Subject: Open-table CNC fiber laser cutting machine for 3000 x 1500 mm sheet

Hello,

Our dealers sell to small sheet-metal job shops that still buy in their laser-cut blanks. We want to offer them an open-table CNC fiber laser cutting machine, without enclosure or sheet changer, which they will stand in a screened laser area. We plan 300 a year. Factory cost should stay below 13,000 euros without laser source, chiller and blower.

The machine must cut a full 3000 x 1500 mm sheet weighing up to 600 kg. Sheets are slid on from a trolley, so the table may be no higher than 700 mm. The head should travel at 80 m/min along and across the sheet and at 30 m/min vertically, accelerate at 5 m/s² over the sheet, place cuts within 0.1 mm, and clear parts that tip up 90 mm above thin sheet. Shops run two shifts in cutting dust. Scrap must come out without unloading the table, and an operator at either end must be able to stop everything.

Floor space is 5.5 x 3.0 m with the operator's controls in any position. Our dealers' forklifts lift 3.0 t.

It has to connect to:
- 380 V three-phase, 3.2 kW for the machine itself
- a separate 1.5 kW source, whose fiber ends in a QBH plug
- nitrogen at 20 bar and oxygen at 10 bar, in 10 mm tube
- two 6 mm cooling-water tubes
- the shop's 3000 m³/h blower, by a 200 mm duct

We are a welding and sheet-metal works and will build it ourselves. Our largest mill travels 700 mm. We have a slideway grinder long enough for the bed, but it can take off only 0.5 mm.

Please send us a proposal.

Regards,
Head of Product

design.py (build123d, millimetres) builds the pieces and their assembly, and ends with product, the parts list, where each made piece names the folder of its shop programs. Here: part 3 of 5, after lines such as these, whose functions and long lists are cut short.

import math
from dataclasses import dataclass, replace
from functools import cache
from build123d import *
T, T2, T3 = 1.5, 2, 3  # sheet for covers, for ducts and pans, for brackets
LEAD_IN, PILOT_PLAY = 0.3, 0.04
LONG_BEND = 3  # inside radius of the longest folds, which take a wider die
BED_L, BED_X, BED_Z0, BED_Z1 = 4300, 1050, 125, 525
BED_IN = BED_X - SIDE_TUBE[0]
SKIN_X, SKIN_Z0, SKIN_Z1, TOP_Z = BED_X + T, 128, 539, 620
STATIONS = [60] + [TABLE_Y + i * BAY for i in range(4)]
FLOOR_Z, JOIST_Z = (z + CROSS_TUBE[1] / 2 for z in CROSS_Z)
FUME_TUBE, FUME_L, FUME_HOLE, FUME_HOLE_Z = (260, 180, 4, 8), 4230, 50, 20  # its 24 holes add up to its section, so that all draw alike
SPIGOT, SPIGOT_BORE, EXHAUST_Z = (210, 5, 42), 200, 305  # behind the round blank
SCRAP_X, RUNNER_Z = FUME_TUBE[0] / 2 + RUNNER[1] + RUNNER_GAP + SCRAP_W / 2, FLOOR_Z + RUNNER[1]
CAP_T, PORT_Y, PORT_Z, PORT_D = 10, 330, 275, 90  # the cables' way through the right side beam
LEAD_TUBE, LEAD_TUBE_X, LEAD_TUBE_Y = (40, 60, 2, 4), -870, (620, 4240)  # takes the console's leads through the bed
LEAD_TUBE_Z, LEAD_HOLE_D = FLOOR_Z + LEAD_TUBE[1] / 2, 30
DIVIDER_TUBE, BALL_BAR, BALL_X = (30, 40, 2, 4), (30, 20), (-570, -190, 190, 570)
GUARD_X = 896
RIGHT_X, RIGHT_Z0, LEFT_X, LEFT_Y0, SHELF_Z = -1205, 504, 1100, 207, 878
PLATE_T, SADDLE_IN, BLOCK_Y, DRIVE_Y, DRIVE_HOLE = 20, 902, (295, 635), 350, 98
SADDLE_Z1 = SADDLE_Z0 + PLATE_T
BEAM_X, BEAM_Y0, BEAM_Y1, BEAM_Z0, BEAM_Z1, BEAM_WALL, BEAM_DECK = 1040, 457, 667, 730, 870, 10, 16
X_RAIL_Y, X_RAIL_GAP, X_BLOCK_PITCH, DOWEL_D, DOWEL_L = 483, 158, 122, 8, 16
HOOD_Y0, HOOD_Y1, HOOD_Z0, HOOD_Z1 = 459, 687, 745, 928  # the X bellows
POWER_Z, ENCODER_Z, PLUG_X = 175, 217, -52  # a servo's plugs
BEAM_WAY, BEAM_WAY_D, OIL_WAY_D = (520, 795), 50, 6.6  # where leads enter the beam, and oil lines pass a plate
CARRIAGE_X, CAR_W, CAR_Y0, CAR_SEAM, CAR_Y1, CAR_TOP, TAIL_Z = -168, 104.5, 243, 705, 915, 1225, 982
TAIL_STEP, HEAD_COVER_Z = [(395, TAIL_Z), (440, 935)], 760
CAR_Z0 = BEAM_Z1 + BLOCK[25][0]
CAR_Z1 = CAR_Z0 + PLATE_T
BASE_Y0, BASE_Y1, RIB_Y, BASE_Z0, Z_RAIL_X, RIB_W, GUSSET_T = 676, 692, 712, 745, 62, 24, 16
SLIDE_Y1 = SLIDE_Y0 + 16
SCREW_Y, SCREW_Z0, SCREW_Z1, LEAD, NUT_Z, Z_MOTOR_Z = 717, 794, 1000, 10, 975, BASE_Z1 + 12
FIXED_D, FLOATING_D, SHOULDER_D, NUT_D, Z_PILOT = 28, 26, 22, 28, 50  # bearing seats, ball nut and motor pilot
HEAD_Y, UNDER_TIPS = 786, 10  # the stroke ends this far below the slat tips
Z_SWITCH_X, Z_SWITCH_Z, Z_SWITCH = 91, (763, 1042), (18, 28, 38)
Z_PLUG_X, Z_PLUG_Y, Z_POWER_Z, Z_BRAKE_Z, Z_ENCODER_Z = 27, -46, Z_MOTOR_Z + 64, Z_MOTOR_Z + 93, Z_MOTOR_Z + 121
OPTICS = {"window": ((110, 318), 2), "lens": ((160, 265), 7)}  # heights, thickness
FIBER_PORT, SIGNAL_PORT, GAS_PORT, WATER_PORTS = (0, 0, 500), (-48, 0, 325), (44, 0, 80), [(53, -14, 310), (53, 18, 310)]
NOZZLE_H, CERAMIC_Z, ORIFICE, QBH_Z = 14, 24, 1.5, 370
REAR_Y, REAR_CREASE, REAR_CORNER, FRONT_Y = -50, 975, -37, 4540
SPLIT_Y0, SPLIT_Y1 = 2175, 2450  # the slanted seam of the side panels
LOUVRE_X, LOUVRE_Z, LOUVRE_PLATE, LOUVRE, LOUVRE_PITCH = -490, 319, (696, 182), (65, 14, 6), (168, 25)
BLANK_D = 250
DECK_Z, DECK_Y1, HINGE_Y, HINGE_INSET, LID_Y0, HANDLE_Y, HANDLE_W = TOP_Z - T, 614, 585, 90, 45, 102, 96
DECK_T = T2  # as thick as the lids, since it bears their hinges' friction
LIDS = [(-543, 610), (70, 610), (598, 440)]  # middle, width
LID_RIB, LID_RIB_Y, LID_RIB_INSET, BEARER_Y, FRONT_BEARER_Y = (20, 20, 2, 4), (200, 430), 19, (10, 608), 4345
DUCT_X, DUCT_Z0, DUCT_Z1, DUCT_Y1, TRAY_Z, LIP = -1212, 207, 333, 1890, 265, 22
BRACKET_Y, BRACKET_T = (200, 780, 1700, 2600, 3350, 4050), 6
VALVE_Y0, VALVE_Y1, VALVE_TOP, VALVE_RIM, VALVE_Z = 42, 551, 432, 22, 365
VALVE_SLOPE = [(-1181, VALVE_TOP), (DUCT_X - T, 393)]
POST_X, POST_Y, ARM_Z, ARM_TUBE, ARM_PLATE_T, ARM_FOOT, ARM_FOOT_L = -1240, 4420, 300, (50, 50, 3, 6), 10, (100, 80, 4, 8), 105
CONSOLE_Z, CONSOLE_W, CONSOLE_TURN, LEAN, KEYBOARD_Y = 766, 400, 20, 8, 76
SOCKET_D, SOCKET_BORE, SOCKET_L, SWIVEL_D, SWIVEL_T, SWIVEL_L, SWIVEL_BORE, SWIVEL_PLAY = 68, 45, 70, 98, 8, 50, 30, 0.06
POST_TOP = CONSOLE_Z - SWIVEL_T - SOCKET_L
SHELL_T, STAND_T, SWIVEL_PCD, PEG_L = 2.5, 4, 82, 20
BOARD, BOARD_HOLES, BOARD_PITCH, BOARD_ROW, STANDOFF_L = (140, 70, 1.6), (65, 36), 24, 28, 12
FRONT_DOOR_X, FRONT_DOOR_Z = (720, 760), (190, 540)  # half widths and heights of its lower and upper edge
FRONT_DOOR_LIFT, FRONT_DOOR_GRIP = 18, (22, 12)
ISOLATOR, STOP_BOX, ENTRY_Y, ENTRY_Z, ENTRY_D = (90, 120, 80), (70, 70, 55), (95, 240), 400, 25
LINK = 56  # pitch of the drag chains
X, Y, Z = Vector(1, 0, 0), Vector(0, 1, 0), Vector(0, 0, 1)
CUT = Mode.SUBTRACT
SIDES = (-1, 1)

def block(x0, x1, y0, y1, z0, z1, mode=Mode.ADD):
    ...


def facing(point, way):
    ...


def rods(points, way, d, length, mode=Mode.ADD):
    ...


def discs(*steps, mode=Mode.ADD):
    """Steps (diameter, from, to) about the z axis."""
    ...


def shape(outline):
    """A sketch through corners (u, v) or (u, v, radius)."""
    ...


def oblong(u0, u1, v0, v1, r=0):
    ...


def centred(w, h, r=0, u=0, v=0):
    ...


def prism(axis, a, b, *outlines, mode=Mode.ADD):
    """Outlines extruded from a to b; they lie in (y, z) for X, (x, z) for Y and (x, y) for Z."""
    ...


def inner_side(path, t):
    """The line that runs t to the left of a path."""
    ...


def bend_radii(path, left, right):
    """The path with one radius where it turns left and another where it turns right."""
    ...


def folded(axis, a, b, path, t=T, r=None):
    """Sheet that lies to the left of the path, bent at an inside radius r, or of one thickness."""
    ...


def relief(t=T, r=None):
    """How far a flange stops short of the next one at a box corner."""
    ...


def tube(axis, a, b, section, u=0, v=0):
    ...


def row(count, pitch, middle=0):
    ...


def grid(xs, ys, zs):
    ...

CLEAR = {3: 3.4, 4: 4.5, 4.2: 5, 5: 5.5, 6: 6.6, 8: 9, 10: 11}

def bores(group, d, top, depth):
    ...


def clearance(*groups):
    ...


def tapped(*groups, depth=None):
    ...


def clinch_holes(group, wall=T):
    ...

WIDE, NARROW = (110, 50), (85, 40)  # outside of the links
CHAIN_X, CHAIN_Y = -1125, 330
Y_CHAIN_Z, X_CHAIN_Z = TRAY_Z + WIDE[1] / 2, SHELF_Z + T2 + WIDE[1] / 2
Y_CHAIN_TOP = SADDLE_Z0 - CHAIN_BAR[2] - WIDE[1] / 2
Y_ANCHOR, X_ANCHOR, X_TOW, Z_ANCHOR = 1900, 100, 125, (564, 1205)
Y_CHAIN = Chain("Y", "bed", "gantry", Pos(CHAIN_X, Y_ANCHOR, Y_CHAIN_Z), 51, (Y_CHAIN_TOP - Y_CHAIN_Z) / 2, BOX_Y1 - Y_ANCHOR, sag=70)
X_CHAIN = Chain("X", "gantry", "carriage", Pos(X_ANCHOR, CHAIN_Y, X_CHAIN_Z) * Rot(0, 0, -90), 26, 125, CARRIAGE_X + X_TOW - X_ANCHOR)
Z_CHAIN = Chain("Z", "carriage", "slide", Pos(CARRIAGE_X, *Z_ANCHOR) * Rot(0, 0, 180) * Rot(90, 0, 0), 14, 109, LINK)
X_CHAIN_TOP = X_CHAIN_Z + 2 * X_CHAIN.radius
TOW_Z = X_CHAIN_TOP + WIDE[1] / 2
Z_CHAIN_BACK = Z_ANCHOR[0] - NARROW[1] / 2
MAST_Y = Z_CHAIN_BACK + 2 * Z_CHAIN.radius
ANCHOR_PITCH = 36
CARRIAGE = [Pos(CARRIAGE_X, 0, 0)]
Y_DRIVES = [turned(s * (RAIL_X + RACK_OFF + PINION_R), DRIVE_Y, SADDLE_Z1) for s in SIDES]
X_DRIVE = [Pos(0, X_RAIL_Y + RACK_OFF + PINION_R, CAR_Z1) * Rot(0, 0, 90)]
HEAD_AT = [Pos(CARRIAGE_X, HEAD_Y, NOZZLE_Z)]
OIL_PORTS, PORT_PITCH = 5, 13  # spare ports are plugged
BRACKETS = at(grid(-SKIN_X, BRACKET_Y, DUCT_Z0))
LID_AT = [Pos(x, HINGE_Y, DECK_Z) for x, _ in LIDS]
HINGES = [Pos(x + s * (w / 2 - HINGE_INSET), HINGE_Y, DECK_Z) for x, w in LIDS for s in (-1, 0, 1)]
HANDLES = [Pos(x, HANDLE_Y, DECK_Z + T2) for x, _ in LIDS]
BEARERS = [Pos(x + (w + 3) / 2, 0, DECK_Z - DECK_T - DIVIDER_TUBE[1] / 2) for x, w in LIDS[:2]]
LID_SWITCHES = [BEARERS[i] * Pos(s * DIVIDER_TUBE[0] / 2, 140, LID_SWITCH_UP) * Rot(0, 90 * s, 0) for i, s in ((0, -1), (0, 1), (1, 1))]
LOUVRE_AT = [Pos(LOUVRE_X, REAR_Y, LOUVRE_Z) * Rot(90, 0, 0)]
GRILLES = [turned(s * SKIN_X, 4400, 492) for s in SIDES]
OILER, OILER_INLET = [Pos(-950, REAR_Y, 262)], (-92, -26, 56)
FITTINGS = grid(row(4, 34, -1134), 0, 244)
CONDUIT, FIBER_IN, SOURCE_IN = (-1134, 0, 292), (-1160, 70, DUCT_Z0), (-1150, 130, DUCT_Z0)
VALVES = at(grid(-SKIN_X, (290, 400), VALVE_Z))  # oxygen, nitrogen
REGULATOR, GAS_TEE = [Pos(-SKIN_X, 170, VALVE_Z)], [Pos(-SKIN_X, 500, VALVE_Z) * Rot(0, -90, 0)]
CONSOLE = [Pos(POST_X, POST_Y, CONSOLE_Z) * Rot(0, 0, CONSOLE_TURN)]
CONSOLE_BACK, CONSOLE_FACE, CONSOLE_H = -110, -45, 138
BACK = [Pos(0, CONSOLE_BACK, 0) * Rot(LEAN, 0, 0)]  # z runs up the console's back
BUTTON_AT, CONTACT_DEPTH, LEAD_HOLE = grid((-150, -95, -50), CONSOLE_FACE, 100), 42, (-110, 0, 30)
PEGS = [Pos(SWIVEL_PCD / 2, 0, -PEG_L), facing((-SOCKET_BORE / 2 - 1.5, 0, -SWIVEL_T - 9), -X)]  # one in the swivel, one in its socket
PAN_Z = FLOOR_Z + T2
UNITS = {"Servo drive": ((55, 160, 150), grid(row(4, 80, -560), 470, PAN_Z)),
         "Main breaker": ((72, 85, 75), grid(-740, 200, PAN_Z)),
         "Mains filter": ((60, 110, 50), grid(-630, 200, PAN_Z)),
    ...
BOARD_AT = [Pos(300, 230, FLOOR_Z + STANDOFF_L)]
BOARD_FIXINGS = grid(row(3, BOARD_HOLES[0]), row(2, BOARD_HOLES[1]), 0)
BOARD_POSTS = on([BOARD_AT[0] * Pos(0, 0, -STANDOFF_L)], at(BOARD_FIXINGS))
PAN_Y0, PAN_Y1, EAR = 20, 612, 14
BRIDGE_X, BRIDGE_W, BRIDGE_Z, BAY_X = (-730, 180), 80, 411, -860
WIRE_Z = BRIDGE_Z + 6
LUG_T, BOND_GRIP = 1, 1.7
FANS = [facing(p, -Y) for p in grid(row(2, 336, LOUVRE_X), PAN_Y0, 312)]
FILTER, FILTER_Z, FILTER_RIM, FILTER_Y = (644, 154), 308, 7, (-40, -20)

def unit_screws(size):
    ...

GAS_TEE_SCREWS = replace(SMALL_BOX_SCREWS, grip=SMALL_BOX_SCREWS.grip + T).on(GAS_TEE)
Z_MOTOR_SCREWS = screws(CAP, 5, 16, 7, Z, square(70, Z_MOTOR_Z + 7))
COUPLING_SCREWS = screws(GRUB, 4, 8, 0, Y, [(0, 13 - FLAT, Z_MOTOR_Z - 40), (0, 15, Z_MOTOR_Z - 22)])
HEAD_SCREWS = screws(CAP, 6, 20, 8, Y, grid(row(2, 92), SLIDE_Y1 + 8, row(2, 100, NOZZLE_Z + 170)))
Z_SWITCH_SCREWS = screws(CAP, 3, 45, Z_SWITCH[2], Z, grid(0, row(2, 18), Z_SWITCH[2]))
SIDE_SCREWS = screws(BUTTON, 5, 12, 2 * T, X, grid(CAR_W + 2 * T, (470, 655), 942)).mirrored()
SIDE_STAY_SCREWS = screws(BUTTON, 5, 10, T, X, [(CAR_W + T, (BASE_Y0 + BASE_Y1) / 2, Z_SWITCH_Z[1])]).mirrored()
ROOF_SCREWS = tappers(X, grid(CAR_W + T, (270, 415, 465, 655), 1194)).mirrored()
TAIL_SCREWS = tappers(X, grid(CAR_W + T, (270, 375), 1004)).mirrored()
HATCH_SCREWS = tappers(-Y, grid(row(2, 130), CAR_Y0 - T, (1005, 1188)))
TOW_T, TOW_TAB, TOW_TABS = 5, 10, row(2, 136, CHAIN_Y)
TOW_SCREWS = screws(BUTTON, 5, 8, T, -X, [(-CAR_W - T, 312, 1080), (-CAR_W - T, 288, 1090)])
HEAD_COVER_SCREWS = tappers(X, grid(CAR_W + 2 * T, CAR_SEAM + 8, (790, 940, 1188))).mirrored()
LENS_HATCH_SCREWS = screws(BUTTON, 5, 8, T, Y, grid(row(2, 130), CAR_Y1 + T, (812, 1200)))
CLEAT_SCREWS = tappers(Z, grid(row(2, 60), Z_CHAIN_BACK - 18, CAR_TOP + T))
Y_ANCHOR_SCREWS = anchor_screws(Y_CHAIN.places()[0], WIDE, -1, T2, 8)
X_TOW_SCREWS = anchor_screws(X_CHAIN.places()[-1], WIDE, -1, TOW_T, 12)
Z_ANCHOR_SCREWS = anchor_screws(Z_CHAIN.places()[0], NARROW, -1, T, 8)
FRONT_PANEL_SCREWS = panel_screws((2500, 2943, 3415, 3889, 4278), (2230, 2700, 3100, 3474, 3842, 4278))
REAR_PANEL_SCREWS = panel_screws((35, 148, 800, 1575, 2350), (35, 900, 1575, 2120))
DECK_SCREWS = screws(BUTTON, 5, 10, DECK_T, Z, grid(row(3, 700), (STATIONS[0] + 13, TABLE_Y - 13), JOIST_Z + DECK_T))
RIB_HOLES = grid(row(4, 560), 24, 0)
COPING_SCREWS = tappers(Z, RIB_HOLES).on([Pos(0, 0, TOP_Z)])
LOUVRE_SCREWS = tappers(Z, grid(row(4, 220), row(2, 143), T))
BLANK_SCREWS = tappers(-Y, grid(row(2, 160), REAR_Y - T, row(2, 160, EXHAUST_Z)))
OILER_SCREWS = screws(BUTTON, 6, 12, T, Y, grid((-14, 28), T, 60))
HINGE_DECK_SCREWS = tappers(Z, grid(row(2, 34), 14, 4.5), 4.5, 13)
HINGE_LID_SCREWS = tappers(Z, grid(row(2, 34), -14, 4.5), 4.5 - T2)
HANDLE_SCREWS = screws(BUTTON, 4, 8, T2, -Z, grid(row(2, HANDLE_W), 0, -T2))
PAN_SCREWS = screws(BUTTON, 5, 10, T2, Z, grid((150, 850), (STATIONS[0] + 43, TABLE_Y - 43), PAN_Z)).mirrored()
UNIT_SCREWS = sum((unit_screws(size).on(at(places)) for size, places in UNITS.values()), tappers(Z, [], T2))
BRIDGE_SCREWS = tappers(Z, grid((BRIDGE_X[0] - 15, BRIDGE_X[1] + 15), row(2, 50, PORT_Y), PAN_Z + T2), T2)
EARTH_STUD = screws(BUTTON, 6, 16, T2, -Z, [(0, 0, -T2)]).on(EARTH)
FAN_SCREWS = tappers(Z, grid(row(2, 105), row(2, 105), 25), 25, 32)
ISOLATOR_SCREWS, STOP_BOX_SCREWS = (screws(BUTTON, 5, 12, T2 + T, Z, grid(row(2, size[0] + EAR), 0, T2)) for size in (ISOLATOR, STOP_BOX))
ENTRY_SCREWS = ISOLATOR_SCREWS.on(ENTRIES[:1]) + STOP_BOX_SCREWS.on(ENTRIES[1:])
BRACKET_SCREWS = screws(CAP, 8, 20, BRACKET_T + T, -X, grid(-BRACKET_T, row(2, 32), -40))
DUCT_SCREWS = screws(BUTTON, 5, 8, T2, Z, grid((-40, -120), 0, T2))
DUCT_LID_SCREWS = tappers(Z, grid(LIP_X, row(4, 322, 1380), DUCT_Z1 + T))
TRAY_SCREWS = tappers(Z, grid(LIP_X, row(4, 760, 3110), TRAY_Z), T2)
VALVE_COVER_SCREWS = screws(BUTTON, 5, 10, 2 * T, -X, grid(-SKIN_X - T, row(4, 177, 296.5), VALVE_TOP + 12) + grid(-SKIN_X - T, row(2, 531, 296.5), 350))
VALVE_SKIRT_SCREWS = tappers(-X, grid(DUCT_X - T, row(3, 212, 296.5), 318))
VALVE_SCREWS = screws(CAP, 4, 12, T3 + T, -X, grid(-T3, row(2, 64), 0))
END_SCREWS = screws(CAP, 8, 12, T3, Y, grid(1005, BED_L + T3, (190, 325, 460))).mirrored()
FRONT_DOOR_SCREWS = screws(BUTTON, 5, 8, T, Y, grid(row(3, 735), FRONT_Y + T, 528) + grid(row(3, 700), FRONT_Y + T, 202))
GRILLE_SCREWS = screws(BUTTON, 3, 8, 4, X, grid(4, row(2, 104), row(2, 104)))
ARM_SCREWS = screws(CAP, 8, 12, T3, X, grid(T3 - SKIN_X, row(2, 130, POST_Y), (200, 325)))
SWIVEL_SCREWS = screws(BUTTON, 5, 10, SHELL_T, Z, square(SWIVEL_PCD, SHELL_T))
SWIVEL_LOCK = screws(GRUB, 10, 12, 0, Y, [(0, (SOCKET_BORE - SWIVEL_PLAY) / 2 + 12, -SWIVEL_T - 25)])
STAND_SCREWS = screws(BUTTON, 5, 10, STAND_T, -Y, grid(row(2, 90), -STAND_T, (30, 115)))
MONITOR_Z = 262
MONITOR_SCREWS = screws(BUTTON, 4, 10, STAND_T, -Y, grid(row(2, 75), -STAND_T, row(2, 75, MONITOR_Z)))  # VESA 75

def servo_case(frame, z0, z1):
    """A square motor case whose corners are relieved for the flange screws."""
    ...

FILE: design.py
def make_ring(bore, d, z0, z1):
    with BuildPart() as p:
        discs((d, z0, z1))
        discs((bore, z0, z1), mode=CUT)
    return p.part


def make_circlip():
    with BuildPart() as p:
        add(make_ring(9.6, 14, SCREW_Z0 - 9, SCREW_Z0 - 8))
        block(0, 8, -0.75, 0.75, SCREW_Z0 - 9, SCREW_Z0 - 8, CUT)
    return p.part


def make_coupling():
    z = Z_MOTOR_Z - 31
    with BuildPart() as p:
        discs((30, z - 16, z - 3), (26, z - 3, z + 3), (30, z + 3, z + 16))
        discs((10.02, z - 16, z), (14.02, z, z + 16), mode=CUT)
        block(0, 9.3, -2.51, 2.51, z, z + 16, CUT)  # DIN 6885 keyway
        bores(COUPLING_SCREWS, COUPLING_SCREWS.d, 3, 12)
    return p.part


def make_z_servo_stator():
    z = Z_MOTOR_Z
    with BuildPart() as p:
        prism("Z", z, z + 7, centred(60, 60, 4))
        servo_case(60, z + 7, z + 76)
        discs((Z_PILOT - PILOT_PLAY, z - 3, z))
        prism("Y", Z_PLUG_Y, -26, centred(26, 20, 0, Z_PLUG_X, Z_POWER_Z))  # power plug
        discs((14.1, z - 3, z + 76), (34, z + 11.9, z + 68.1), mode=CUT)
        clearance(Z_MOTOR_SCREWS)
    return p.part


def make_z_servo_brake():
    z = Z_MOTOR_Z + 76
    with BuildPart() as p:  # spring brake, with the encoder above it
        servo_case(60, z, z + 34)
        discs((56, z + 34, z + 56))
        prism("Y", Z_PLUG_Y, -18, centred(26, 20, 0, -Z_PLUG_X, Z_ENCODER_Z))  # encoder plug
        prism("Y", Z_PLUG_Y, -26, centred(26, 16, 0, Z_PLUG_X, Z_BRAKE_Z))  # brake plug
        discs((14.1, z, z + 48), (40, z + 13.9, z + 18.1), mode=CUT)
    return p.part


def make_z_servo_rotor():
    z = Z_MOTOR_Z
    with BuildPart() as p:
        discs((14, z - 30, z + 122), (32, z + 12, z + 68), (38, z + 90, z + 94))
        block(0, 9, -2.5, 2.5, z - 28, z - 8)
    return p.part


def make_z_switch():
    with BuildPart() as p:
        prism("Z", 0, Z_SWITCH[2], centred(*Z_SWITCH[:2], 2))
        clearance(Z_SWITCH_SCREWS)
    return p.part


def make_head_body():
    back = SLIDE_Y1 - HEAD_Y
    with BuildPart() as p:  # the origin is the nozzle's tip
        revolve(Plane.XZ * shape([(0, CERAMIC_Z), (19, CERAMIC_Z), (19, 36), (16, 36), (25, 60), (0, 60)]), Axis.Z)  # retaining nut, sensor cone
        prism("Z", 60, 100, centred(52, 52, 5))
        prism("Z", 100, 334, oblong(-35, 35, -28, 42, 5))
        block(-56, 56, back, back + 8, 108, 232)
        block(-62, -35, -22, 26, 240, SIGNAL_PORT[2])  # height amplifier and focus drive
        for heights, thick in OPTICS.values():  # drawers
            for z in heights:
                block(-24, 24, 42, 47, z - 6, z + thick + 6)
                discs((30, z, z + thick), mode=CUT)
        rods([GAS_PORT, *WATER_PORTS], -X, 14, 18)  # unions
        rods([GAS_PORT], -X, 6, GAS_PORT[0], CUT)
        discs((44, 334, QBH_Z), (20, QBH_Z, FIBER_PORT[2]))  # QBH socket and the fiber's plug
        discs((10, CERAMIC_Z, 60), (26, 60, 360), mode=CUT)
        clearance(HEAD_SCREWS.on(CARRIAGE).seen_from(HEAD_AT[0]))
    return p.part


def make_nozzle():
    with BuildPart() as p:
        revolve(Plane.XZ * shape([(ORIFICE / 2, 0), (2.5, 0), (14, 9), (14, NOZZLE_H), (5, NOZZLE_H)]), Axis.Z)
    return p.part


def make_optic(kind):
    with BuildPart() as p:
        discs((30, 0, OPTICS[kind][1]))
    return p.part


# ---------------------------------------------------------------- carriage covers

def carriage_side(side):
    lap = CAR_SEAM + 17
    prism("X", side * CAR_W, side * (CAR_W + T),
          [(CAR_Y0, CAR_TOP), (CAR_Y0, TAIL_Z), *TAIL_STEP, (BASE_Y0, TAIL_STEP[1][1]), (BASE_Y0, HOOD_Z0), (lap, HOOD_Z0), (lap, CAR_TOP)])
    clearance(SIDE_SCREWS, SIDE_STAY_SCREWS, ROOF_SCREWS, TAIL_SCREWS)
    tapped(HEAD_COVER_SCREWS)


def make_right_carriage_side():
    with BuildPart() as p:
        carriage_side(-1)
        clearance(TOW_SCREWS)
    return p.part


def make_left_carriage_side():
    with BuildPart() as p:
        carriage_side(1)
        prism("X", CAR_W, CAR_W + T, centred(WIDE[0] + 6, WIDE[1] + 14, 1, CHAIN_Y, X_CHAIN_TOP), mode=CUT)
        prism("X", CAR_W, CAR_W + T, *[centred(TOW_TAB + 1, TOW_T + 0.8, 0, y, TOW_Z + TOW_T / 2) for y in TOW_TABS], mode=CUT)
    return p.part


def make_carriage_frame():
    front = BEAM_Y1 + 3
    with BuildPart() as p:  # carries an X bellows
        prism("X", 0, T, [(HOOD_Y0, 951), (HOOD_Y0, CAR_Z0 + 1), (front, CAR_Z0 + 1), (front, HOOD_Z0), (HOOD_Y1, HOOD_Z0), (HOOD_Y1, 951)])
        clearance(SIDE_SCREWS.seen_from(Pos(CAR_W + T, 0, 0)))
    return p.part


def make_carriage_roof():
    with BuildPart() as p:
        folded("Y", CAR_Y0 + T2, CAR_SEAM - 1, [(CAR_W, CAR_TOP - 38), (CAR_W, CAR_TOP), (-CAR_W, CAR_TOP), (-CAR_W, CAR_TOP - 38)])
        prism("Z", CAR_TOP - T, CAR_TOP, centred(NARROW[0] + 4, NARROW[1] + 3, 1, v=Z_ANCHOR[0]), mode=CUT)
        tapped(ROOF_SCREWS, CLEAT_SCREWS)
    return p.part


def make_carriage_tail():
    w = CAR_W - relief()
    with BuildPart() as p:
        folded("X", -w, w, [(CAR_Y0, CAR_TOP), (CAR_Y0, TAIL_Z), *TAIL_STEP])
        block(-CAR_W, CAR_W, CAR_Y0, CAR_Y0 + T, TAIL_Z + relief(), CAR_TOP)
        folded("Y", CAR_Y0 + relief(), TAIL_STEP[0][0] - relief(), [(-CAR_W, TAIL_Z + 32), (-CAR_W, TAIL_Z), (CAR_W, TAIL_Z), (CAR_W, TAIL_Z + 32)])
        prism("Y", CAR_Y0, CAR_Y0 + T, oblong(-55, 55, 1020, 1175, 8), mode=CUT)
        tapped(TAIL_SCREWS, HATCH_SCREWS)
    return p.part


def make_carriage_hatch():
    with BuildPart() as p:
        prism("Y", CAR_Y0 - T, CAR_Y0, oblong(-78, 78, 993, 1200, 4))
        clearance(HATCH_SCREWS)
    return p.part


def make_tow_arm():
    with BuildPart() as p:  # carries the X chain's moving end
        folded("Y", CHAIN_Y - 54, CHAIN_Y + 54, [(CAR_W + 2 * T, TOW_Z + TOW_T), (-CAR_W, TOW_Z + TOW_T), (-CAR_W, 1066)], TOW_T)
        block(CAR_W - 30, CAR_W - 2, TOW_TABS[0] - TOW_TAB / 2, TOW_TABS[1] + TOW_TAB / 2, TOW_Z, TOW_Z + TOW_T)
        for y in TOW_TABS:
            block(CAR_W - 2, CAR_W + 2 * T, y - TOW_TAB / 2, y + TOW_TAB / 2, TOW_Z, TOW_Z + TOW_T)
        clearance(X_TOW_SCREWS.seen_from(CARRIAGE[0]))
        tapped(TOW_SCREWS)
    return p.part


def make_chain_cleat():
    with BuildPart() as p:  # holds the Z chain's fixed end
        folded("X", -40, 40, [(Z_CHAIN_BACK - 28, CAR_TOP), (Z_CHAIN_BACK, CAR_TOP), (Z_CHAIN_BACK, CAR_TOP + 20)])
        clearance(CLEAT_SCREWS, Z_ANCHOR_SCREWS.seen_from(CARRIAGE[0]))
    return p.part

def make_head_cover():
    w, slot = CAR_W + T, NARROW[0] / 2 + 5
    with BuildPart() as p:
        folded("X", -w, w, [(CAR_Y1, HEAD_COVER_Z), (CAR_Y1, CAR_TOP), (CAR_SEAM, CAR_TOP)])
        laps = [oblong(s * (w - T2), s * w, CAR_SEAM, CAR_SEAM + 19) for s in SIDES]
        prism("Z", CAR_TOP - T, CAR_TOP, oblong(-slot, slot, CAR_SEAM - 5, MAST_Y + NARROW[1] + 20, 4), *laps, mode=CUT)
        prism("Y", CAR_Y1 - T, CAR_Y1, oblong(-55, 55, 830, 1180, 8), mode=CUT)  # to the lens drawers
        clinch_holes(LENS_HATCH_SCREWS)
    return p.part


def make_head_cover_side():
    with BuildPart() as p:
        prism("X", 0, T, [(CAR_SEAM, HEAD_COVER_Z), (CAR_Y1, HEAD_COVER_Z), (CAR_Y1, CAR_TOP, 2 * T), (CAR_SEAM, CAR_TOP)])
        clearance(HEAD_COVER_SCREWS.seen_from(Pos(CAR_W + T, 0, 0)))
    return p.part


def make_lens_hatch():
    with BuildPart() as p:  # the black face of the head cover
        prism("Y", CAR_Y1, CAR_Y1 + T, oblong(*row(2, 2 * CAR_W + 8 * T), HEAD_COVER_Z, CAR_TOP, 3))
        clearance(LENS_HATCH_SCREWS)
    return p.part


# ---------------------------------------------------------------- drag chain links

def anchor_holes(size):
    return grid(row(2, ANCHOR_PITCH), LINK / 2, (-size[1] / 2, size[1] / 2 - 9)), Z, 5, 9


def make_chain_link(size, end=False):
    w, h = size[0] / 2, size[1] / 2
    near, far = h + 0.3, LINK - h - 0.3
    with BuildPart() as p:
        with BuildSketch(Plane.YZ.offset(w - 3)):  # outer cheek
            Circle(h)
            Rectangle(far, 2 * h, align=(Align.MIN, Align.CENTER))
            Circle(6, mode=CUT)
        extrude(amount=3)
        with BuildSketch(Plane.YZ.offset(w - 6.2)):  # inner cheek
            with Locations((LINK, 0)):
                Circle(h)
                Rectangle(far, 2 * h, align=(Align.MAX, Align.CENTER))
                Circle(6.1, mode=CUT)
        extrude(amount=3)
        block(w - 6.5, w, near, far, -h, h)
        block(0, w - 6.5, 1, LINK - 1, -h, 2.5 - h)  # outer lid
        block(0, w - 6.5, 9, LINK - 9, h - 2.5, h)  # inner lid
        mirror(about=Plane.YZ)
        if end:
            points, way, d, deep = anchor_holes(size)
            rods(points, way, 12, deep)
            rods(points, way, d, deep, CUT)
    return p.part


def make_chain_pivots(size):
    w = size[0] / 2
    with BuildPart() as p:  # one snap pin in each cheek
        rods([(w - 6.2, 0, 0)], X, 12, 6.2)
        rods([(w, 0, 0)], X, 20, 0.8)
        mirror(about=Plane.YZ)
    return p.part


# ---------------------------------------------------------------- covers of the bed

def side_panel(side, low, high, end):
    with BuildPart() as p:
        prism("X", side * BED_X, side * SKIN_X, [(low, SKIN_Z0), (end, SKIN_Z0), (end, SKIN_Z1), (high, SKIN_Z1)])
        clearance(FRONT_PANEL_SCREWS + REAR_PANEL_SCREWS)
        if side < 0:
            clearance(BRACKET_SCREWS.on(BRACKETS), VALVE_COVER_SCREWS, VALVE_SCREWS.on(VALVES + REGULATOR), GAS_TEE_SCREWS)
            rods([(-SKIN_X, PORT_Y, PORT_Z)], X, PORT_D, T, CUT)
        else:
            clearance(ENTRY_SCREWS)
            rods(grid(BED_X, ENTRY_Y, ENTRY_Z), X, ENTRY_D, T, CUT)
    return p.part


def make_right_front_panel():
    return side_panel(-1, SPLIT_Y0, SPLIT_Y1, BED_L - 1)


def make_left_front_panel():
    return side_panel(1, SPLIT_Y0, SPLIT_Y1, BED_L - 1)


def make_right_rear_panel():
    return side_panel(-1, SPLIT_Y0 - 2, SPLIT_Y1 - 2, 1)


def make_left_rear_panel():
    return side_panel(1, SPLIT_Y0 - 2, SPLIT_Y1 - 2, 1)


REAR_PLAN = [(-SKIN_X, 0), (-SKIN_X, REAR_CORNER), (-REAR_CREASE, REAR_Y), (REAR_CREASE, REAR_Y), (SKIN_X, REAR_CORNER), (SKIN_X, 0)]
OIL_HOLE = (-855, REAR_Y, 285)  # behind the oiler
OIL_UNION = [facing(OIL_HOLE, -Y)]


def make_rear_cover():
    with BuildPart() as p:
        folded("Z", SKIN_Z0, TOP_Z, REAR_PLAN, r=LONG_BEND)
        prism("Y", REAR_Y, REAR_Y + T, centred(620, 116, 10, LOUVRE_X, LOUVRE_Z), mode=CUT)
        rods([(0, REAR_Y, EXHAUST_Z)], Y, SPIGOT[0], T, CUT)
        rods([OIL_HOLE], Y, 10.5, T, CUT)
        clearance(OILER_SCREWS.on(OILER))
        tapped(LOUVRE_SCREWS.on(LOUVRE_AT), BLANK_SCREWS)
    return p.part


def make_rear_rib():
    tongue = [(GUARD_X, 0), (GUARD_X, LID_Y0 - 3), (-GUARD_X, LID_Y0 - 3), (-GUARD_X, 0)]
    with BuildPart() as p:  # one closes the rear cover's top, the other its bottom
        prism("Z", 0, T, bend_radii(inner_side(REAR_PLAN, T), LONG_BEND, LONG_BEND) + tongue)
        rods(RIB_HOLES, Z, CLEAR[COPING_SCREWS.d], T, CUT)
    return p.part


def make_louvre_plate():
    long, wide, high = LOUVRE
    with BuildPart() as hood:
        prism("X", -long / 2, long / 2, [(-wide / 2, 0), (wide / 2, 0), (-wide / 2, high)])
        prism("Y", -wide, wide, [(-long / 2, 0), (long / 2, 0), (long / 2 - high, high), (high - long / 2, high)], mode=Mode.INTERSECT)
    with BuildPart() as p:
        prism("Z", 0, T, centred(*LOUVRE_PLATE))
        for z, mode in ((T, Mode.ADD), (0, CUT)):
            with Locations(*grid(row(4, LOUVRE_PITCH[0]), row(4, LOUVRE_PITCH[1]), z)):
                add(hood.part, mode=mode)
        clearance(LOUVRE_SCREWS)
    return p.part


def make_exhaust_blank():
    with BuildPart() as p:  # comes off when the extraction hose goes on
        rods([(0, REAR_Y, EXHAUST_Z)], -Y, BLANK_D, T)
        clearance(BLANK_SCREWS)
    return p.part


def make_deck():
    gap = relief(DECK_T, LONG_BEND)
    w, y0, foot = GUARD_X - gap, 4, JOIST_Z + DECK_T
    with BuildPart() as p:
        folded("X", -w, w, [(DECK_Y1 + 24, foot), (DECK_Y1, foot), (DECK_Y1, DECK_Z), (y0, DECK_Z), (y0, JOIST_Z), (88, JOIST_Z)], DECK_T, LONG_BEND)
        folded("Y", y0 + gap, DECK_Y1 - gap, [(GUARD_X, DECK_Z - 50), (GUARD_X, DECK_Z), (-GUARD_X, DECK_Z), (-GUARD_X, DECK_Z - 50)], DECK_T, LONG_BEND)
        prism("Z", DECK_Z - DECK_T, DECK_Z, *[oblong(x - wide / 2 + 15, x + wide / 2 - 15, LID_Y0 + 15, HINGE_Y - 6, 8) for x, wide in LIDS], mode=CUT)
        clearance(DECK_SCREWS)
        tapped(COPING_SCREWS, HINGE_DECK_SCREWS.on(HINGES))
    return p.part


def lid(index):
    wide, here = LIDS[index][1], LID_AT[index]
    with BuildPart() as p:
        prism("Z", 0, T2, oblong(-wide / 2, wide / 2, LID_Y0 - HINGE_Y, -2, 4))
        clearance(HANDLE_SCREWS.on(HANDLES).seen_from(here), EARTH_STUD.seen_from(here))
        tapped(HINGE_LID_SCREWS.on(HINGES).seen_from(here))
    return p.part


def make_wide_lid():
    return lid(0)


def make_narrow_lid():
    return lid(2)


def lid_rib(index):
    with BuildPart() as p:  # two under a lid bear a knee
        tube("X", *row(2, LIDS[index][1] - 2 * LID_RIB_INSET), LID_RIB)
    return p.part


def make_wide_lid_rib():
    return lid_rib(0)


def make_narrow_lid_rib():
    return lid_rib(2)


def make_deck_bearer():
    with BuildPart() as p:  # under the strip between two lids
        tube("Y", *BEARER_Y, DIVIDER_TUBE)
        tapped(Z_SWITCH_SCREWS.on(LID_SWITCHES).seen_from(BEARERS[0]))
    return p.part


HINGE_PIN_Z = 8


def make_hinge_leaf(side):
    with BuildPart() as p:  # side: 1 on the deck, -1 on the lid
        prism("Z", T2 * (side < 0), 4.5, oblong(-26, 26, side * 6.5, side * 22, 3))
        for x0, x1 in ((-26, -10.2), (10.2, 26)) if side > 0 else ((-10, 10),):
            rods([(x0, 0, HINGE_PIN_Z)], X, 12, x1 - x0)
            block(x0, x1, 0, side * 9.5, 2.5, 4.5)
        rods([(-26, 0, HINGE_PIN_Z)], X, 6 if side > 0 else 6.1, 52, Mode.ADD if side > 0 else CUT)
        clearance(HINGE_DECK_SCREWS if side > 0 else HINGE_LID_SCREWS)
    return p.part


def make_handle():
    w = HANDLE_W / 2
    with BuildPart() as p:
        with BuildLine():
            FilletPolyline((-w, 0, 0), (-w, 0, 30), (w, 0, 30), (w, 0, 0), radius=14)
        with BuildSketch():
            with Locations((-w, 0)):
                Circle(4)
        sweep()
        rods(grid((-w, w), 0, 0), Z, 14, 4)
        tapped(HANDLE_SCREWS)
    return p.part


FRONT_PROFILE = [(FRONT_Y - 40, SKIN_Z0), (FRONT_Y, SKIN_Z0), (FRONT_Y, TOP_Z - 30), (FRONT_Y - 35, TOP_Z), (BED_L, TOP_Z)]


def make_front_cover():
    with BuildPart() as p:
        folded("X", T3 - SKIN_X, SKIN_X - T3, FRONT_PROFILE, r=LONG_BEND)
        folded("X", -GUARD_X, GUARD_X, [(BED_L, TOP_Z), (STATIONS[-1] + 5, TOP_Z), (STATIONS[-1] + 5, JOIST_Z)], r=LONG_BEND)  # stands on the last cross member
        prism("Y", FRONT_Y - T, FRONT_Y, oblong(-700, 700, RUNNER_Z, 500, 10), mode=CUT)
        clinch_holes(FRONT_DOOR_SCREWS)
    return p.part


def make_front_bearer():
    with BuildPart() as p:  # under the middle of the front cover's top
        tube("X", T3 - SKIN_X, SKIN_X - T3, DIVIDER_TUBE)
    return p.part


def make_left_front_end():
    with BuildPart() as p:
        prism("X", SKIN_X - T3, SKIN_X, [(BED_L + relief(T3), SKIN_Z0), *bend_radii(FRONT_PROFILE, LONG_BEND + T, LONG_BEND)[1:-1], (BED_L + relief(T3), TOP_Z)])
        folded("Z", SKIN_Z0, TOP_Z - T3, [(985, BED_L), (SKIN_X, BED_L), (SKIN_X, BED_L + 30)], T3)
        rods([GRILLES[1].position], -X, 100, T3, CUT)
        clearance(END_SCREWS)
        tapped(GRILLE_SCREWS.on(GRILLES))
    return p.part


def make_right_front_end():
    with BuildPart() as p:
        add(make_left_front_end())
        mirror(about=Plane.YZ, mode=Mode.REPLACE)
        clearance(ARM_SCREWS)
        rods([(-SKIN_X, POST_Y, ARM_Z)], X, 40, T3, CUT)
    return p.part


def make_front_door():
    half = [(x, z, 3) for x, z in zip(FRONT_DOOR_X, FRONT_DOOR_Z)]
    (out, up), top = FRONT_DOOR_GRIP, FRONT_DOOR_Z[1]
    holes, r = [q.position for q in FRONT_DOOR_SCREWS.places], CLEAR[FRONT_DOOR_SCREWS.d] / 2
    with BuildPart() as p:
        prism("Y", FRONT_Y, FRONT_Y + T, half + [(-x, z, r) for x, z, r in half[::-1]])
        folded("X", *row(2, 2 * FRONT_DOOR_X[1] - 20), [(FRONT_Y + out, top + up), (FRONT_Y, top + up), (FRONT_Y, top)], r=LONG_BEND)
        clearance(FRONT_DOOR_SCREWS)
        prism("Y", FRONT_Y, FRONT_Y + T, *[oblong(q.X - r, q.X + r, q.Z - FRONT_DOOR_LIFT, q.Z) for q in holes], mode=CUT)
        rods([q - Z * FRONT_DOOR_LIFT for q in holes], -Y, 4 * r, T, CUT)
    return p.part


def make_grille():
    with BuildPart() as p:
        prism("X", 0, 4, centred(120, 120, 5))
        prism("X", 0, 4, *[centred(90, 5, v=z) for z in row(10, 10)], mode=CUT)
        clearance(GRILLE_SCREWS)
    return p.part


# ---------------------------------------------------------------- cable duct, chain tray, gas and oil

def make_duct_bracket():
    with BuildPart() as p:
        folded("Y", -30, 30, [(0, -60), (0, 0), (-150, 0)], BRACKET_T)
        clearance(BRACKET_SCREWS)
        tapped(DUCT_SCREWS)
    return p.part


def lipped_channel(y0, y1, top):
    folded("Y", y0, y1, [(DUCT_X + LIP, top), (DUCT_X, top), (DUCT_X, DUCT_Z0), (-SKIN_X, DUCT_Z0), (-SKIN_X, top), (-SKIN_X - LIP, top)], T2, LONG_BEND)
    clearance(DUCT_SCREWS.on(BRACKETS))


def make_cable_duct():
    with BuildPart() as p:
        lipped_channel(T2, DUCT_Y1, DUCT_Z1)
        rods([(-SKIN_X, PORT_Y, PORT_Z)], -X, PORT_D, T2, CUT)
        rods([SOURCE_IN], Z, 20.5, T2, CUT)
        rods([FIBER_IN], Z, 40.5, T2, CUT)  # passes the fiber's QBH plug
        tapped(DUCT_LID_SCREWS, VALVE_SKIRT_SCREWS)
    return p.part


def make_duct_end():
    with BuildPart() as p:
        prism("Y", 0, T2, oblong(DUCT_X, -SKIN_X, DUCT_Z0, DUCT_Z1, LONG_BEND + T2))
        rods(FITTINGS[:2], Y, 12.5, T2, CUT)  # water
        rods(FITTINGS[2:], Y, 16.5, T2, CUT)  # gas
        rods([CONDUIT], Y, 20.5, T2, CUT)
    return p.part


def make_duct_top():
    with BuildPart() as p:
        prism("Z", DUCT_Z1, DUCT_Z1 + T, oblong(DUCT_X + T2, -SKIN_X - T2, 0, VALVE_Y0, 2))
    return p.part


def make_duct_lid():
    with BuildPart() as p:
        prism("Z", DUCT_Z1, DUCT_Z1 + T, oblong(DUCT_X, -SKIN_X - 0.5, VALVE_Y1 + 1, DUCT_Y1 - 20, 2))
        clearance(DUCT_LID_SCREWS)
    return p.part


def make_tray_base():
    with BuildPart() as p:
        lipped_channel(DUCT_Y1 + 2, BED_L, TRAY_Z - T2)
        bores(Y_ANCHOR_SCREWS, 16, TRAY_Z - DUCT_Z0, 10)  # for the key
        tapped(TRAY_SCREWS)
    return p.part


def make_chain_tray():
    with BuildPart() as p:
        folded("Y", DUCT_Y1 + 2, BED_L, [(DUCT_X, DUCT_Z1), (DUCT_X, TRAY_Z - T2), (-SKIN_X, TRAY_Z - T2), (-SKIN_X, DUCT_Z1)], T2, LONG_BEND)
        clearance(TRAY_SCREWS, Y_ANCHOR_SCREWS)
    return p.part


VALVE_PROFILE = [(-SKIN_X - T, VALVE_TOP + VALVE_RIM), (-SKIN_X - T, VALVE_TOP), *VALVE_SLOPE, (DUCT_X - T, 309)]


def make_valve_cover():
    with BuildPart() as p:
        folded("Y", VALVE_Y0 + T, VALVE_Y1 - T, VALVE_PROFILE)
        prism("X", -SKIN_X - T, -SKIN_X, oblong(VALVE_Y0 - 20, VALVE_Y1 + 20, VALVE_TOP + 3, VALVE_TOP + VALVE_RIM, 6))
        with BuildSketch(Plane.YZ.offset(DUCT_X)):
            with Locations(*[(y, 357) for y in row(21, 21.2, (VALVE_Y0 + VALVE_Y1) / 2)]):
                SlotOverall(46, 7, rotation=90)
        extrude(amount=-T, mode=CUT)
        clearance(VALVE_COVER_SCREWS, VALVE_SKIRT_SCREWS)
    return p.part


def make_rear_valve_end():
    low, wall = DUCT_Z1 + T2, -SKIN_X - T
    with BuildPart() as p:
        prism("Y", VALVE_Y0, VALVE_Y0 + T, [(wall - 10, low), (wall - 10, VALVE_TOP), *[(*q, 2 * T) for q in VALVE_SLOPE], (DUCT_X - T, low)])
        folded("Z", low, VALVE_TOP, [(wall - 20, VALVE_Y0), (wall, VALVE_Y0), (wall, VALVE_Y0 - 20)])
        clearance(VALVE_COVER_SCREWS)
    return p.part


def make_front_valve_end():
    with BuildPart() as p:
        add(make_rear_valve_end())
        mirror(about=Plane.XZ.offset(-(VALVE_Y0 + VALVE_Y1) / 2), mode=Mode.REPLACE)
    return p.part


def make_gas_valve():
    with BuildPart() as p:
        block(-T3, 0, -40, 40, -12, 12)
        block(-60, -T3, -20, 20, -14, 14)
        rods([(-35, 0, 14)], Z, 32, 34)
        clearance(VALVE_SCREWS)
    return p.part


def make_gas_regulator():
    with BuildPart() as p:
        block(-T3, 0, -40, 40, -12, 12)
        block(-100, -T3, -25, 25, -14, 45)
        clearance(VALVE_SCREWS)
    return p.part


def make_bulkhead(d, flats, bore):
    """A gland or union: its hexagon bears on the wall at z = 0 and its thread points down."""
    with BuildPart() as p:
        with BuildSketch():
            RegularPolygon(flats / 2, 6, major_radius=False)
        extrude(amount=6)
        discs((d, -12, 0), (flats - 3, 6, 22))
        Hole(bore / 2)
    return p.part


def make_thin_nut(d, flats, wall, high=5):
    with BuildPart() as p:
        with BuildSketch(Plane.XY.offset(-wall)):
            RegularPolygon(flats / 2, 6, major_radius=False)
            Circle(d / 2, mode=CUT)
        extrude(amount=-high)
    return p.part


def make_oiler_pump():
    with BuildPart() as p:
        prism("Z", 0, 5, oblong(-82, 82, -88, -1, 8))
        prism("Z", 5, 84, oblong(-76, 40, -56, 0, 6))
        fillet(p.edges().group_by(Axis.Z)[-1], 4)
        prism("Y", -56, -53, *[oblong(2, 30, z, z + 3) for z in row(6, 7, 40)], mode=CUT)  # vents
        rods([OILER_INLET], X, 20, 16)
        rods([(62, -60, 5)], Z, 16, 28)  # outlet under the gauge
        rods(grid((-35, 30), -45, 0), -Z, 22, 88)  # suction filter, float switch
        tapped(OILER_SCREWS)
    return p.part


def make_oiler_key_pad():
    with BuildPart() as p:
        prism("Y", -57, -56, oblong(-68, -6, 24, 70, 3))
        prism("Y", -57, -56.5, *[centred(20, 12, u=x, v=54) for x in row(2, 28, -37)], mode=CUT)  # timers
        rods(grid(row(3, 16, -37), -57, 34), -Y, 8, 0.8)
    return p.part


def make_oiler_tank():
    with BuildPart() as p:
        extrude(shape(oblong(-78, 78, -85, -4, 12)), amount=100, dir=-Z, taper=2)
        prism("Z", -97, 0, oblong(-72, 72, -79, -10, 8), mode=CUT)
    return p.part


def make_oiler_gauge():
    with BuildPart() as p:
        rods([(62, -50, 56)], -Y, 42, 22)
        rods([(62, -72, 56)], Y, 36, 2, CUT)
        rods([(62, -60, 33)], Z, 10, 5)
    return p.part


def make_oiler_cap():
    with BuildPart() as p:
        rods([(-52, -72, 5)], Z, 30, 14)
    return p.part


# ---------------------------------------------------------------- electrical bay

def pan(side, rear):
    folded("X", side * (FUME_TUBE[0] / 2 + 3), side * (BED_IN - 8), [(PAN_Y0, rear), (PAN_Y0, FLOOR_Z), (PAN_Y1, FLOOR_Z), (PAN_Y1, 422)], T2)
    clearance(PAN_SCREWS, EARTH_STUD)
    tapped(UNIT_SCREWS, BRIDGE_SCREWS)


def make_power_pan():
    with BuildPart() as p:
        pan(-1, 385)
        rods([f.position for f in FANS], Y, 114, T2, CUT)
        rods([(LEAD_TUBE_X, PAN_Y1, LEAD_TUBE_Z)], -Y, LEAD_HOLE_D, T2, CUT)
        tapped(FAN_SCREWS.on(FANS))
    return p.part


def make_control_pan():
    with BuildPart() as p:
        pan(1, 265)
        rods([q.position for q in BOARD_POSTS], Z, 4.2, T2, CUT)
    return p.part


def make_cable_bridge():
    (right, left), low = BRIDGE_X, PAN_Z + T2
    with BuildPart() as p:  # carries the leads over the fume duct
        folded("Y", *row(2, BRIDGE_W, PORT_Y), [(left + 26, low), (left, low), (left, BRIDGE_Z), (right, BRIDGE_Z), (right, low), (right - 26, low)], T2)
        prism("Z", BRIDGE_Z - T2, BRIDGE_Z, *[centred(6, 60, 2, x, PORT_Y) for x in row(6, 150, sum(BRIDGE_X) / 2)], mode=CUT)  # for ties
        clearance(BRIDGE_SCREWS)
    return p.part


def make_earth_lug():
    with BuildPart() as p:
        prism("Z", 0, LUG_T, oblong(-6, 6, -6, 14, 4))
        rods([(0, 10, 3)], Y, 6, 10)
        discs((6.4, 0, LUG_T), mode=CUT)
    return p.part


def make_unit(name):
    w, long, high = size = UNITS[name][0]
    with BuildPart() as p:  # a case on two ears, with a row of terminals along each end of its top
        prism("Z", 0, T2, centred(w, long + 2 * EAR, 2))
        prism("Z", T2, high - 8, centred(w, long))
        prism("Z", high - 8, high, centred(w - 4, long - 50), *[centred(w - 4, 16, v=y) for y in row(2, long - 20)])
        clearance(unit_screws(size))
    return p.part


def make_fan():
    with BuildPart() as p:
        prism("Z", 0, 25, centred(120, 120, 6))
        Hole(57)
        discs((44, 0, 25))
        with Locations((0, 0, 2)):
            with PolarLocations(38, 4):
                Box(42, 5, 4)
        with Locations((0, 0, 15)):
            with PolarLocations(36, 7):
                Box(36, 22, 1.5, rotation=(40, 0, 0))
        clearance(FAN_SCREWS)
    return p.part


def make_air_filter():
    w, h = FILTER
    with BuildPart() as p:  # its frame seals louvres to fans; the clean air keeps the bay above room pressure, and leaves beside the pans
        prism("Y", REAR_Y + T, PAN_Y0, centred(w, h))
        for y0, y1 in ((REAR_Y, FILTER_Y[0]), (FILTER_Y[1], PAN_Y0)):
            prism("Y", y0, y1, centred(w - 2 * FILTER_RIM, h - 2 * FILTER_RIM), mode=CUT)
        prism("Z", 0, h, *[centred(8, 30, 0, f.position.X - LOUVRE_X, PAN_Y0) for f in FANS], mode=CUT)  # for the fans' leads
    return p.part


def wall_box(size, fixings):
    w, long, high = size
    prism("Z", 0, T2, centred(w + 2 * EAR, 2 * EAR, 4))
    prism("Z", 0, high, centred(w, long, 6))
    clearance(fixings)


def make_isolator():
    _, long, high = ISOLATOR
    with BuildPart() as p:
        wall_box(ISOLATOR, ISOLATOR_SCREWS)
        rods([(0, -long / 2, high / 2)], -Y, 28, 24)  # gland for the works' supply
        discs((10.1, high - 15, high), mode=CUT)
    return p.part


def make_isolator_knob():
    z = ISOLATOR[2]
    with BuildPart() as p:
        discs((10, z - 14.9, z + 0.1), (60, z + 0.1, z + 6))
        prism("Z", z + 6, z + 30, centred(14, 56, 5))
        rods([(-7, 16, z + 18)], X, 8, 14, CUT)  # for a padlock
    return p.part


def make_stop_box():
    with BuildPart() as p:
        wall_box(STOP_BOX, STOP_BOX_SCREWS)
        rods([(0, -STOP_BOX[1] / 2, STOP_BOX[2] / 2)], -Y, 20, 20)  # gland for the screened area's door switches
        discs((22, STOP_BOX[2] - CONTACT_DEPTH, STOP_BOX[2]), mode=CUT)
    return p.part


def make_terminal_board():
    with BuildPart() as p:
        prism("Z", 0, BOARD[2], centred(*BOARD[:2]))
        with Locations(*BOARD_FIXINGS):
            Hole(1.6)
    return p.part


# ---------------------------------------------------------------- console

ARM_X = -SKIN_X - ARM_PLATE_T
ARM_L, POST_L = ARM_X - POST_X, POST_TOP - ARM_Z


def make_arm_plate():
    with BuildPart() as p:
        prism("X", ARM_X, -SKIN_X, centred(160, 160, 8, POST_Y, 262))
        rods([(ARM_X, POST_Y, ARM_Z)], X, 40, ARM_PLATE_T, CUT)
        tapped(ARM_SCREWS)
    return p.part


def make_arm_foot():
    with BuildPart() as p:
        tube("X", -ARM_FOOT_L, 0, ARM_FOOT)
    return p.part


def mitred_tube(length):
    with BuildPart() as p:
        tube("Z", -ARM_TUBE[0], length, ARM_TUBE)
        split(bisect_by=Plane((0, 0, 0), z_dir=(-1, 0, 1)))
    return p.part


def make_arm():
    return mitred_tube(ARM_L)


def make_post():
    return mitred_tube(POST_L)


def make_swivel_socket():
    with BuildPart() as p:
        discs((SOCKET_D, -SWIVEL_T - SOCKET_L, -SWIVEL_T))
        discs((SOCKET_BORE, -SWIVEL_T - SOCKET_L, -SWIVEL_T), mode=CUT)
        chamfer(p.edges().filter_by(GeomType.CIRCLE).group_by(Axis.Z)[-1], 1)
        tapped(SWIVEL_LOCK)
        rods([(0, 0, PEGS[1].position.Z)], -X, DOWEL_D, SOCKET_D, CUT)
    return p.part


def make_swivel():
    with BuildPart() as p:
        discs((SWIVEL_D, -SWIVEL_T, 0), (SOCKET_BORE - SWIVEL_PLAY, -SWIVEL_T - SWIVEL_L, -SWIVEL_T))
        chamfer(p.edges().filter_by(GeomType.CIRCLE).sort_by(Axis.Z)[0], 1)
        Hole(SWIVEL_BORE / 2)
        tapped(SWIVEL_SCREWS, depth=SWIVEL_T)
        rods([PEGS[0].position], Z, DOWEL_D, PEG_L, CUT)
    return p.part


CONSOLE_TOP = (CONSOLE_BACK - CONSOLE_H * math.tan(math.radians(LEAN)), CONSOLE_H)
CONSOLE_SHELL = [CONSOLE_TOP, (CONSOLE_BACK, 0), (120, 0), (150, 60)]


def make_console_shell():
    with BuildPart() as p:
        folded("X", -CONSOLE_W / 2, CONSOLE_W / 2, CONSOLE_SHELL, SHELL_T)
        discs((SWIVEL_BORE, 0, SHELL_T), mode=CUT)
        with Locations(BACK[0] * facing(LEAD_HOLE, Y)):
            Cylinder(LEAD_HOLE_D / 2, 4 * SHELL_T, mode=CUT)  # for the monitor's leads
        clearance(SWIVEL_SCREWS)
        clinch_holes(STAND_SCREWS.on(BACK), SHELL_T)
    return p.part


def make_console_panel():
    with BuildPart() as p:
        folded("X", -CONSOLE_W / 2, CONSOLE_W / 2, [(CONSOLE_FACE, 60), (CONSOLE_FACE, CONSOLE_H), (CONSOLE_TOP[0] + T3, CONSOLE_H)])
        rods(BUTTON_AT, -Y, 22.3, T, CUT)  # 22 mm control devices
    return p.part


def make_console_side():
    with BuildPart() as p:
        prism("X", -T / 2, T / 2, bend_radii(CONSOLE_SHELL, 2 * SHELL_T, SHELL_T) + [(CONSOLE_FACE, 60), (CONSOLE_FACE, CONSOLE_H, 2 * T)])
    return p.part


def make_monitor_stand():
    with BuildPart() as p:
        prism("Y", -STAND_T, 0, oblong(-65, 65, 10, 320, 12))
        clearance(STAND_SCREWS, MONITOR_SCREWS)
    return p.part


def make_monitor():
    with BuildPart() as p:
        prism("Y", 0, 14, centred(300, 180, 20, v=MONITOR_Z))
        prism("Y", 14, 36, centred(410, 240, 6, v=MONITOR_Z))
        prism("Y", 34, 36, centred(386, 216, v=MONITOR_Z), mode=CUT)
        tapped(MONITOR_SCREWS)
    return p.part


def make_keyboard():
    with BuildPart() as p:
        prism("Z", 0, 14, centred(290, 78, 5))
        prism("Z", 14, 18, *[centred(274, 14, v=y) for y in row(4, 17)])
    return p.part


def make_button(head, rise):
    with BuildPart() as p:  # its contacts lie behind the panel
        discs((22, -14, 0), (29.5, 0, 11), (min(head, 22), 11, rise - 8), (head, rise - 8, rise))
        fillet(p.edges().filter_by(GeomType.CIRCLE).sort_by(Axis.Z)[-1], 4)
        prism("Z", -CONTACT_DEPTH, -14, centred(15, 15))
    return p.part


# ---------------------------------------------------------------- cable runs

def run(body, corners, radius=25, most=0.48):
    """Stations (body, point, heading) of a cable that is bent at each corner; a bend takes that share of a leg at most."""
    points = [Vector(c) for c in corners]
    legs = [b - a for a, b in zip(points, points[1:])]
    stations = [(body, points[0], legs[0].normalized())]
    for corner, a, b in zip(points[1:], legs, legs[1:]):
        reach = min(radius * math.tan(math.radians(a.get_angle(b)) / 2), a.length * (0.9 if a is legs[0] else most), b.length * (0.9 if b is legs[-1] else most))
        stations += [(body, corner - a.normalized() * reach, a.normalized()), (body, corner + b.normalized() * reach, b.normalized())]
    return stations + [(body, points[-1], legs[-1].normalized())]


def through(chain, x=0, z=0):
    """Cables lie loose in a chain and are tied to both end links; the ties are left out"""
    links = list(zip(chain.bodies(), chain.places()))
    return [(body, (p * Pos(x, LINK / 2, z)).position, p.y_axis.direction) for body, p in links[:-1:2] + links[-1:]]


RISE_X, RISE_Y, LANE, TRUNK_R = -1141, 500, 10, 85
FIBER_LANE, FIBER_R, FIBER_WIDE_R = 44, 120, 175  # the fiber has a way of its own, with no fixed bend tighter than the Z chain
TRUNK = {"bay": run("bed", [(20 - BED_IN, PORT_Y, PORT_Z), (CHAIN_X, PORT_Y, PORT_Z), (CHAIN_X, 500, PORT_Z)], 65),
         "duct": run("bed", [(CHAIN_X, 800, Y_CHAIN_Z), (CHAIN_X, DUCT_Y1 - 60, Y_CHAIN_Z)]) + through(Y_CHAIN),
         "box": [("gantry", Vector(CHAIN_X - 8, RISE_Y + TRUNK_R, Y_CHAIN_TOP), -Y), ("gantry", Vector(RISE_X, RISE_Y, Y_CHAIN_TOP + TRUNK_R), Z)],
         "shelf": run("gantry", [(RISE_X, RISE_Y, 780), (RISE_X, RISE_Y, X_CHAIN_Z), (RISE_X, CHAIN_Y, X_CHAIN_Z), (-150, CHAIN_Y, X_CHAIN_Z)], TRUNK_R),
         "carriage": through(X_CHAIN) + run("carriage", [(CARRIAGE_X + 80, CHAIN_Y, X_CHAIN_TOP), *grid(CARRIAGE_X - 17, (CHAIN_Y, 425), X_CHAIN_TOP)], TRUNK_R),
         "slide": [("carriage", Vector(CARRIAGE_X - 9, Z_ANCHOR[0] - 78, X_CHAIN_TOP), Y)] + through(Z_CHAIN)[:1]}


def lane(column, layer, first, last):
    """One of the trunk's 8 x 3 lanes, from one of its stretches to another."""
    side, way, stations = -Y, -X, {}
    for name, stretch in TRUNK.items():
        for body, point, heading in stretch:
            side, way = side - (way + heading) * (side.dot(heading) / (1 + way.dot(heading))), heading
            stations.setdefault(name, []).append((body, point + (side * (column - 3.5) + way.cross(side) * (layer - 0.5)) * LANE, way))
    names = list(TRUNK)
    return [s for name in names[names.index(first):names.index(last) + 1] for s in stations[name]]


def cable(d, finish, stations):
    return {"d": d, "finish": finish, "through": [[body, [round(c, 1) for c in p], [round(c, 3) for c in way]] for body, p, way in stations]}


def wire(d, finish, body, *corners):
    return cable(d, finish, run(body, corners, 4 * d))


def trunk_cable(d, finish, start, stations, end):
    """From the corners at its start into a lane, and out of it to the corners at its end."""
    (near, a, way_in), (far, b, way_out) = stations[0], stations[-1]
    return cable(d, finish, run(near, [*start, a - way_in * 50, a], 4 * d)[:-1] + stations + run(far, [b, b + way_out * 25, *end], 4 * d)[1:])


def terminal(name, end, offset=0, copy=0, level=WIRE_Z + 6):
    """A terminal at the rear (-1) or front (1) of a unit in the bay, and the corner above it."""
    (_, long, high), places = UNITS[name]
    x, y, z = places[copy]
    return [(x + offset, y + end * (long / 2 - 10), top) for top in (z + high, level)]


def board_terminal(index, end=1, level=WIRE_Z):
    x, y, z = BOARD_AT[0].position
    return [(x + row(5, BOARD_PITCH)[index], y + end * BOARD_ROW, top) for top in (z + BOARD[2], level)]

def over_bridge(start, y, z):
    return [*start, (min(start[-1][0] - 60, BRIDGE_X[1] + 20), y, WIRE_Z), (BRIDGE_X[0] - 30, y, WIRE_Z), (BAY_X, y, z)]


def jumper(d, finish, a, b):
    return wire(d, finish, "bed", *a, *b[::-1])


def to_port(start, column):
    y = PORT_Y - (column - 3.5) * LANE
    return [*start, (start[-1][0] - 50, y, start[-1][2]), (-780, y, start[-1][2])]


def within(frame, *points):
    return [(frame * Pos(*p)).position for p in points]


def on_carriage(*points):
    return within(CARRIAGE[0], *points)


def port(box, index, rise=60):
    """A port on top of a block, counted from the middle one, and the corner above it."""
    return within(box, *grid(0, PORT_PITCH * index, (30, 30 + rise)))


def console_lead(d, finish, start, dx, dz, *inside):
    x, z, post = LEAD_TUBE_X + dx, LEAD_TUBE_Z + dz, Vector(POST_X + dz, POST_Y + dx, dz)
    fixed = [*start, (x, 420, start[-1][2]), (x, 520, z), (x, BED_L + 20, z), (x, post.Y, ARM_Z + dz), post + Z * ARM_Z, post + Z * (ARM_Z + 100)]
    swung = [post + Z * (CONSOLE_Z - 10), post + Z * (CONSOLE_Z + 35), *within(CONSOLE[0], *inside)]
    return cable(d, finish, run("bed", fixed, 4 * d) + run("console", swung, 4 * d))


def motor_cables():
    y_plug, x_plug = Y_DRIVES[1].position.X + PLUG_X, X_DRIVE[0].position.Y + PLUG_X - 10
    cables = []
    for d, finish, level, z_level, s in ((8, ORANGE, POWER_Z, Z_POWER_Z, 1), (6, DATA, ENCODER_Z, Z_ENCODER_Z, -1)):
        z, y, layer = SADDLE_Z1 + level, DRIVE_Y + 70 + 8 * s, int(s > 0)
        across = grid((RISE_X, LEFT_X - 20), BEAM_WAY[0] - 10, BEAM_WAY[1] - 8 * s)
        z_plug = Vector(Z_PLUG_X * s, SCREW_Y + Z_PLUG_Y, z_level)
        ways = [((1 + layer, 0), "box", [(RISE_X + 20 * s, y, z), (-y_plug, y, z), (-y_plug, DRIVE_Y + 12, z)]),
                ((7, layer), "box", [*across, (LEFT_X - 20, y, z), (y_plug, y, z), (y_plug, DRIVE_Y + 12, z)]),
                ((3 + layer, 0), "carriage", on_carriage((0, x_plug - 30, CAR_Z1 + level), (0, x_plug, CAR_Z1 + level))),
                ((6 * layer, 1), "carriage", on_carriage((60 * s, 490, 1160), (60 * s, 605, 1160), z_plug - Y * 26, z_plug))]
        cables += [trunk_cable(d, finish, to_port(terminal("Servo drive", -1, 16 * s, i), place[0]), lane(*place, "bay", last), end)
                   for i, (place, last, end) in enumerate(ways)]
    plug = Vector(Z_PLUG_X, SCREW_Y + Z_PLUG_Y, Z_BRAKE_Z)
    return cables + [trunk_cable(5, BLUE, to_port(terminal("Brake relay", -1, 8), 2), lane(2, 2, "bay", "carriage"),
                                 on_carriage((50, 490, 1175), (50, 605, 1175), plug - Y * 26, plug))]


def fiber():
    """At the edge of the Y and X chains, and on the outside of the Z chain, where it drifts to the middle."""
    gland, plug = Vector(FIBER_IN), HEAD_AT[0].position + FIBER_PORT
    top, x, y = gland + Z * (FIBER_R + 5), CHAIN_X - FIBER_LANE, CHAIN_Y - FIBER_LANE
    duct = run("bed", [gland - Z * 22, top, top + Y * 250, *grid(x, (700, DUCT_Y1 - 60), Y_CHAIN_Z)], FIBER_R, 1)
    box = run("gantry", [(x - 8, RISE_Y, Y_CHAIN_TOP), *grid(x - 8, y, (Y_CHAIN_TOP, X_CHAIN_Z)), (-150, y, X_CHAIN_Z)], FIBER_WIDE_R, 1)
    aside, out = 25, HEAD_Y - Z_ANCHOR[0] - 2 * Z_CHAIN.radius
    corners = [(X_TOW, y, X_CHAIN_TOP), (-aside, y, X_CHAIN_TOP), *grid(-aside, Z_ANCHOR[0] - out, (X_CHAIN_TOP - 48, CAR_TOP + LINK))]
    arch = through(Z_CHAIN, 0, -out)[1:-1]
    arch = [(body, p - X * aside * (1 - i / (len(arch) - 1)), way) for i, (body, p, way) in enumerate(arch)]
    return cable(8, "yellow plastic", duct + through(Y_CHAIN, -FIBER_LANE) + box + through(X_CHAIN, FIBER_LANE)[:-1]
                 + run("carriage", on_carriage(*corners), FIBER_R, 1)[:-1] + arch + [("slide", plug, -Z)])
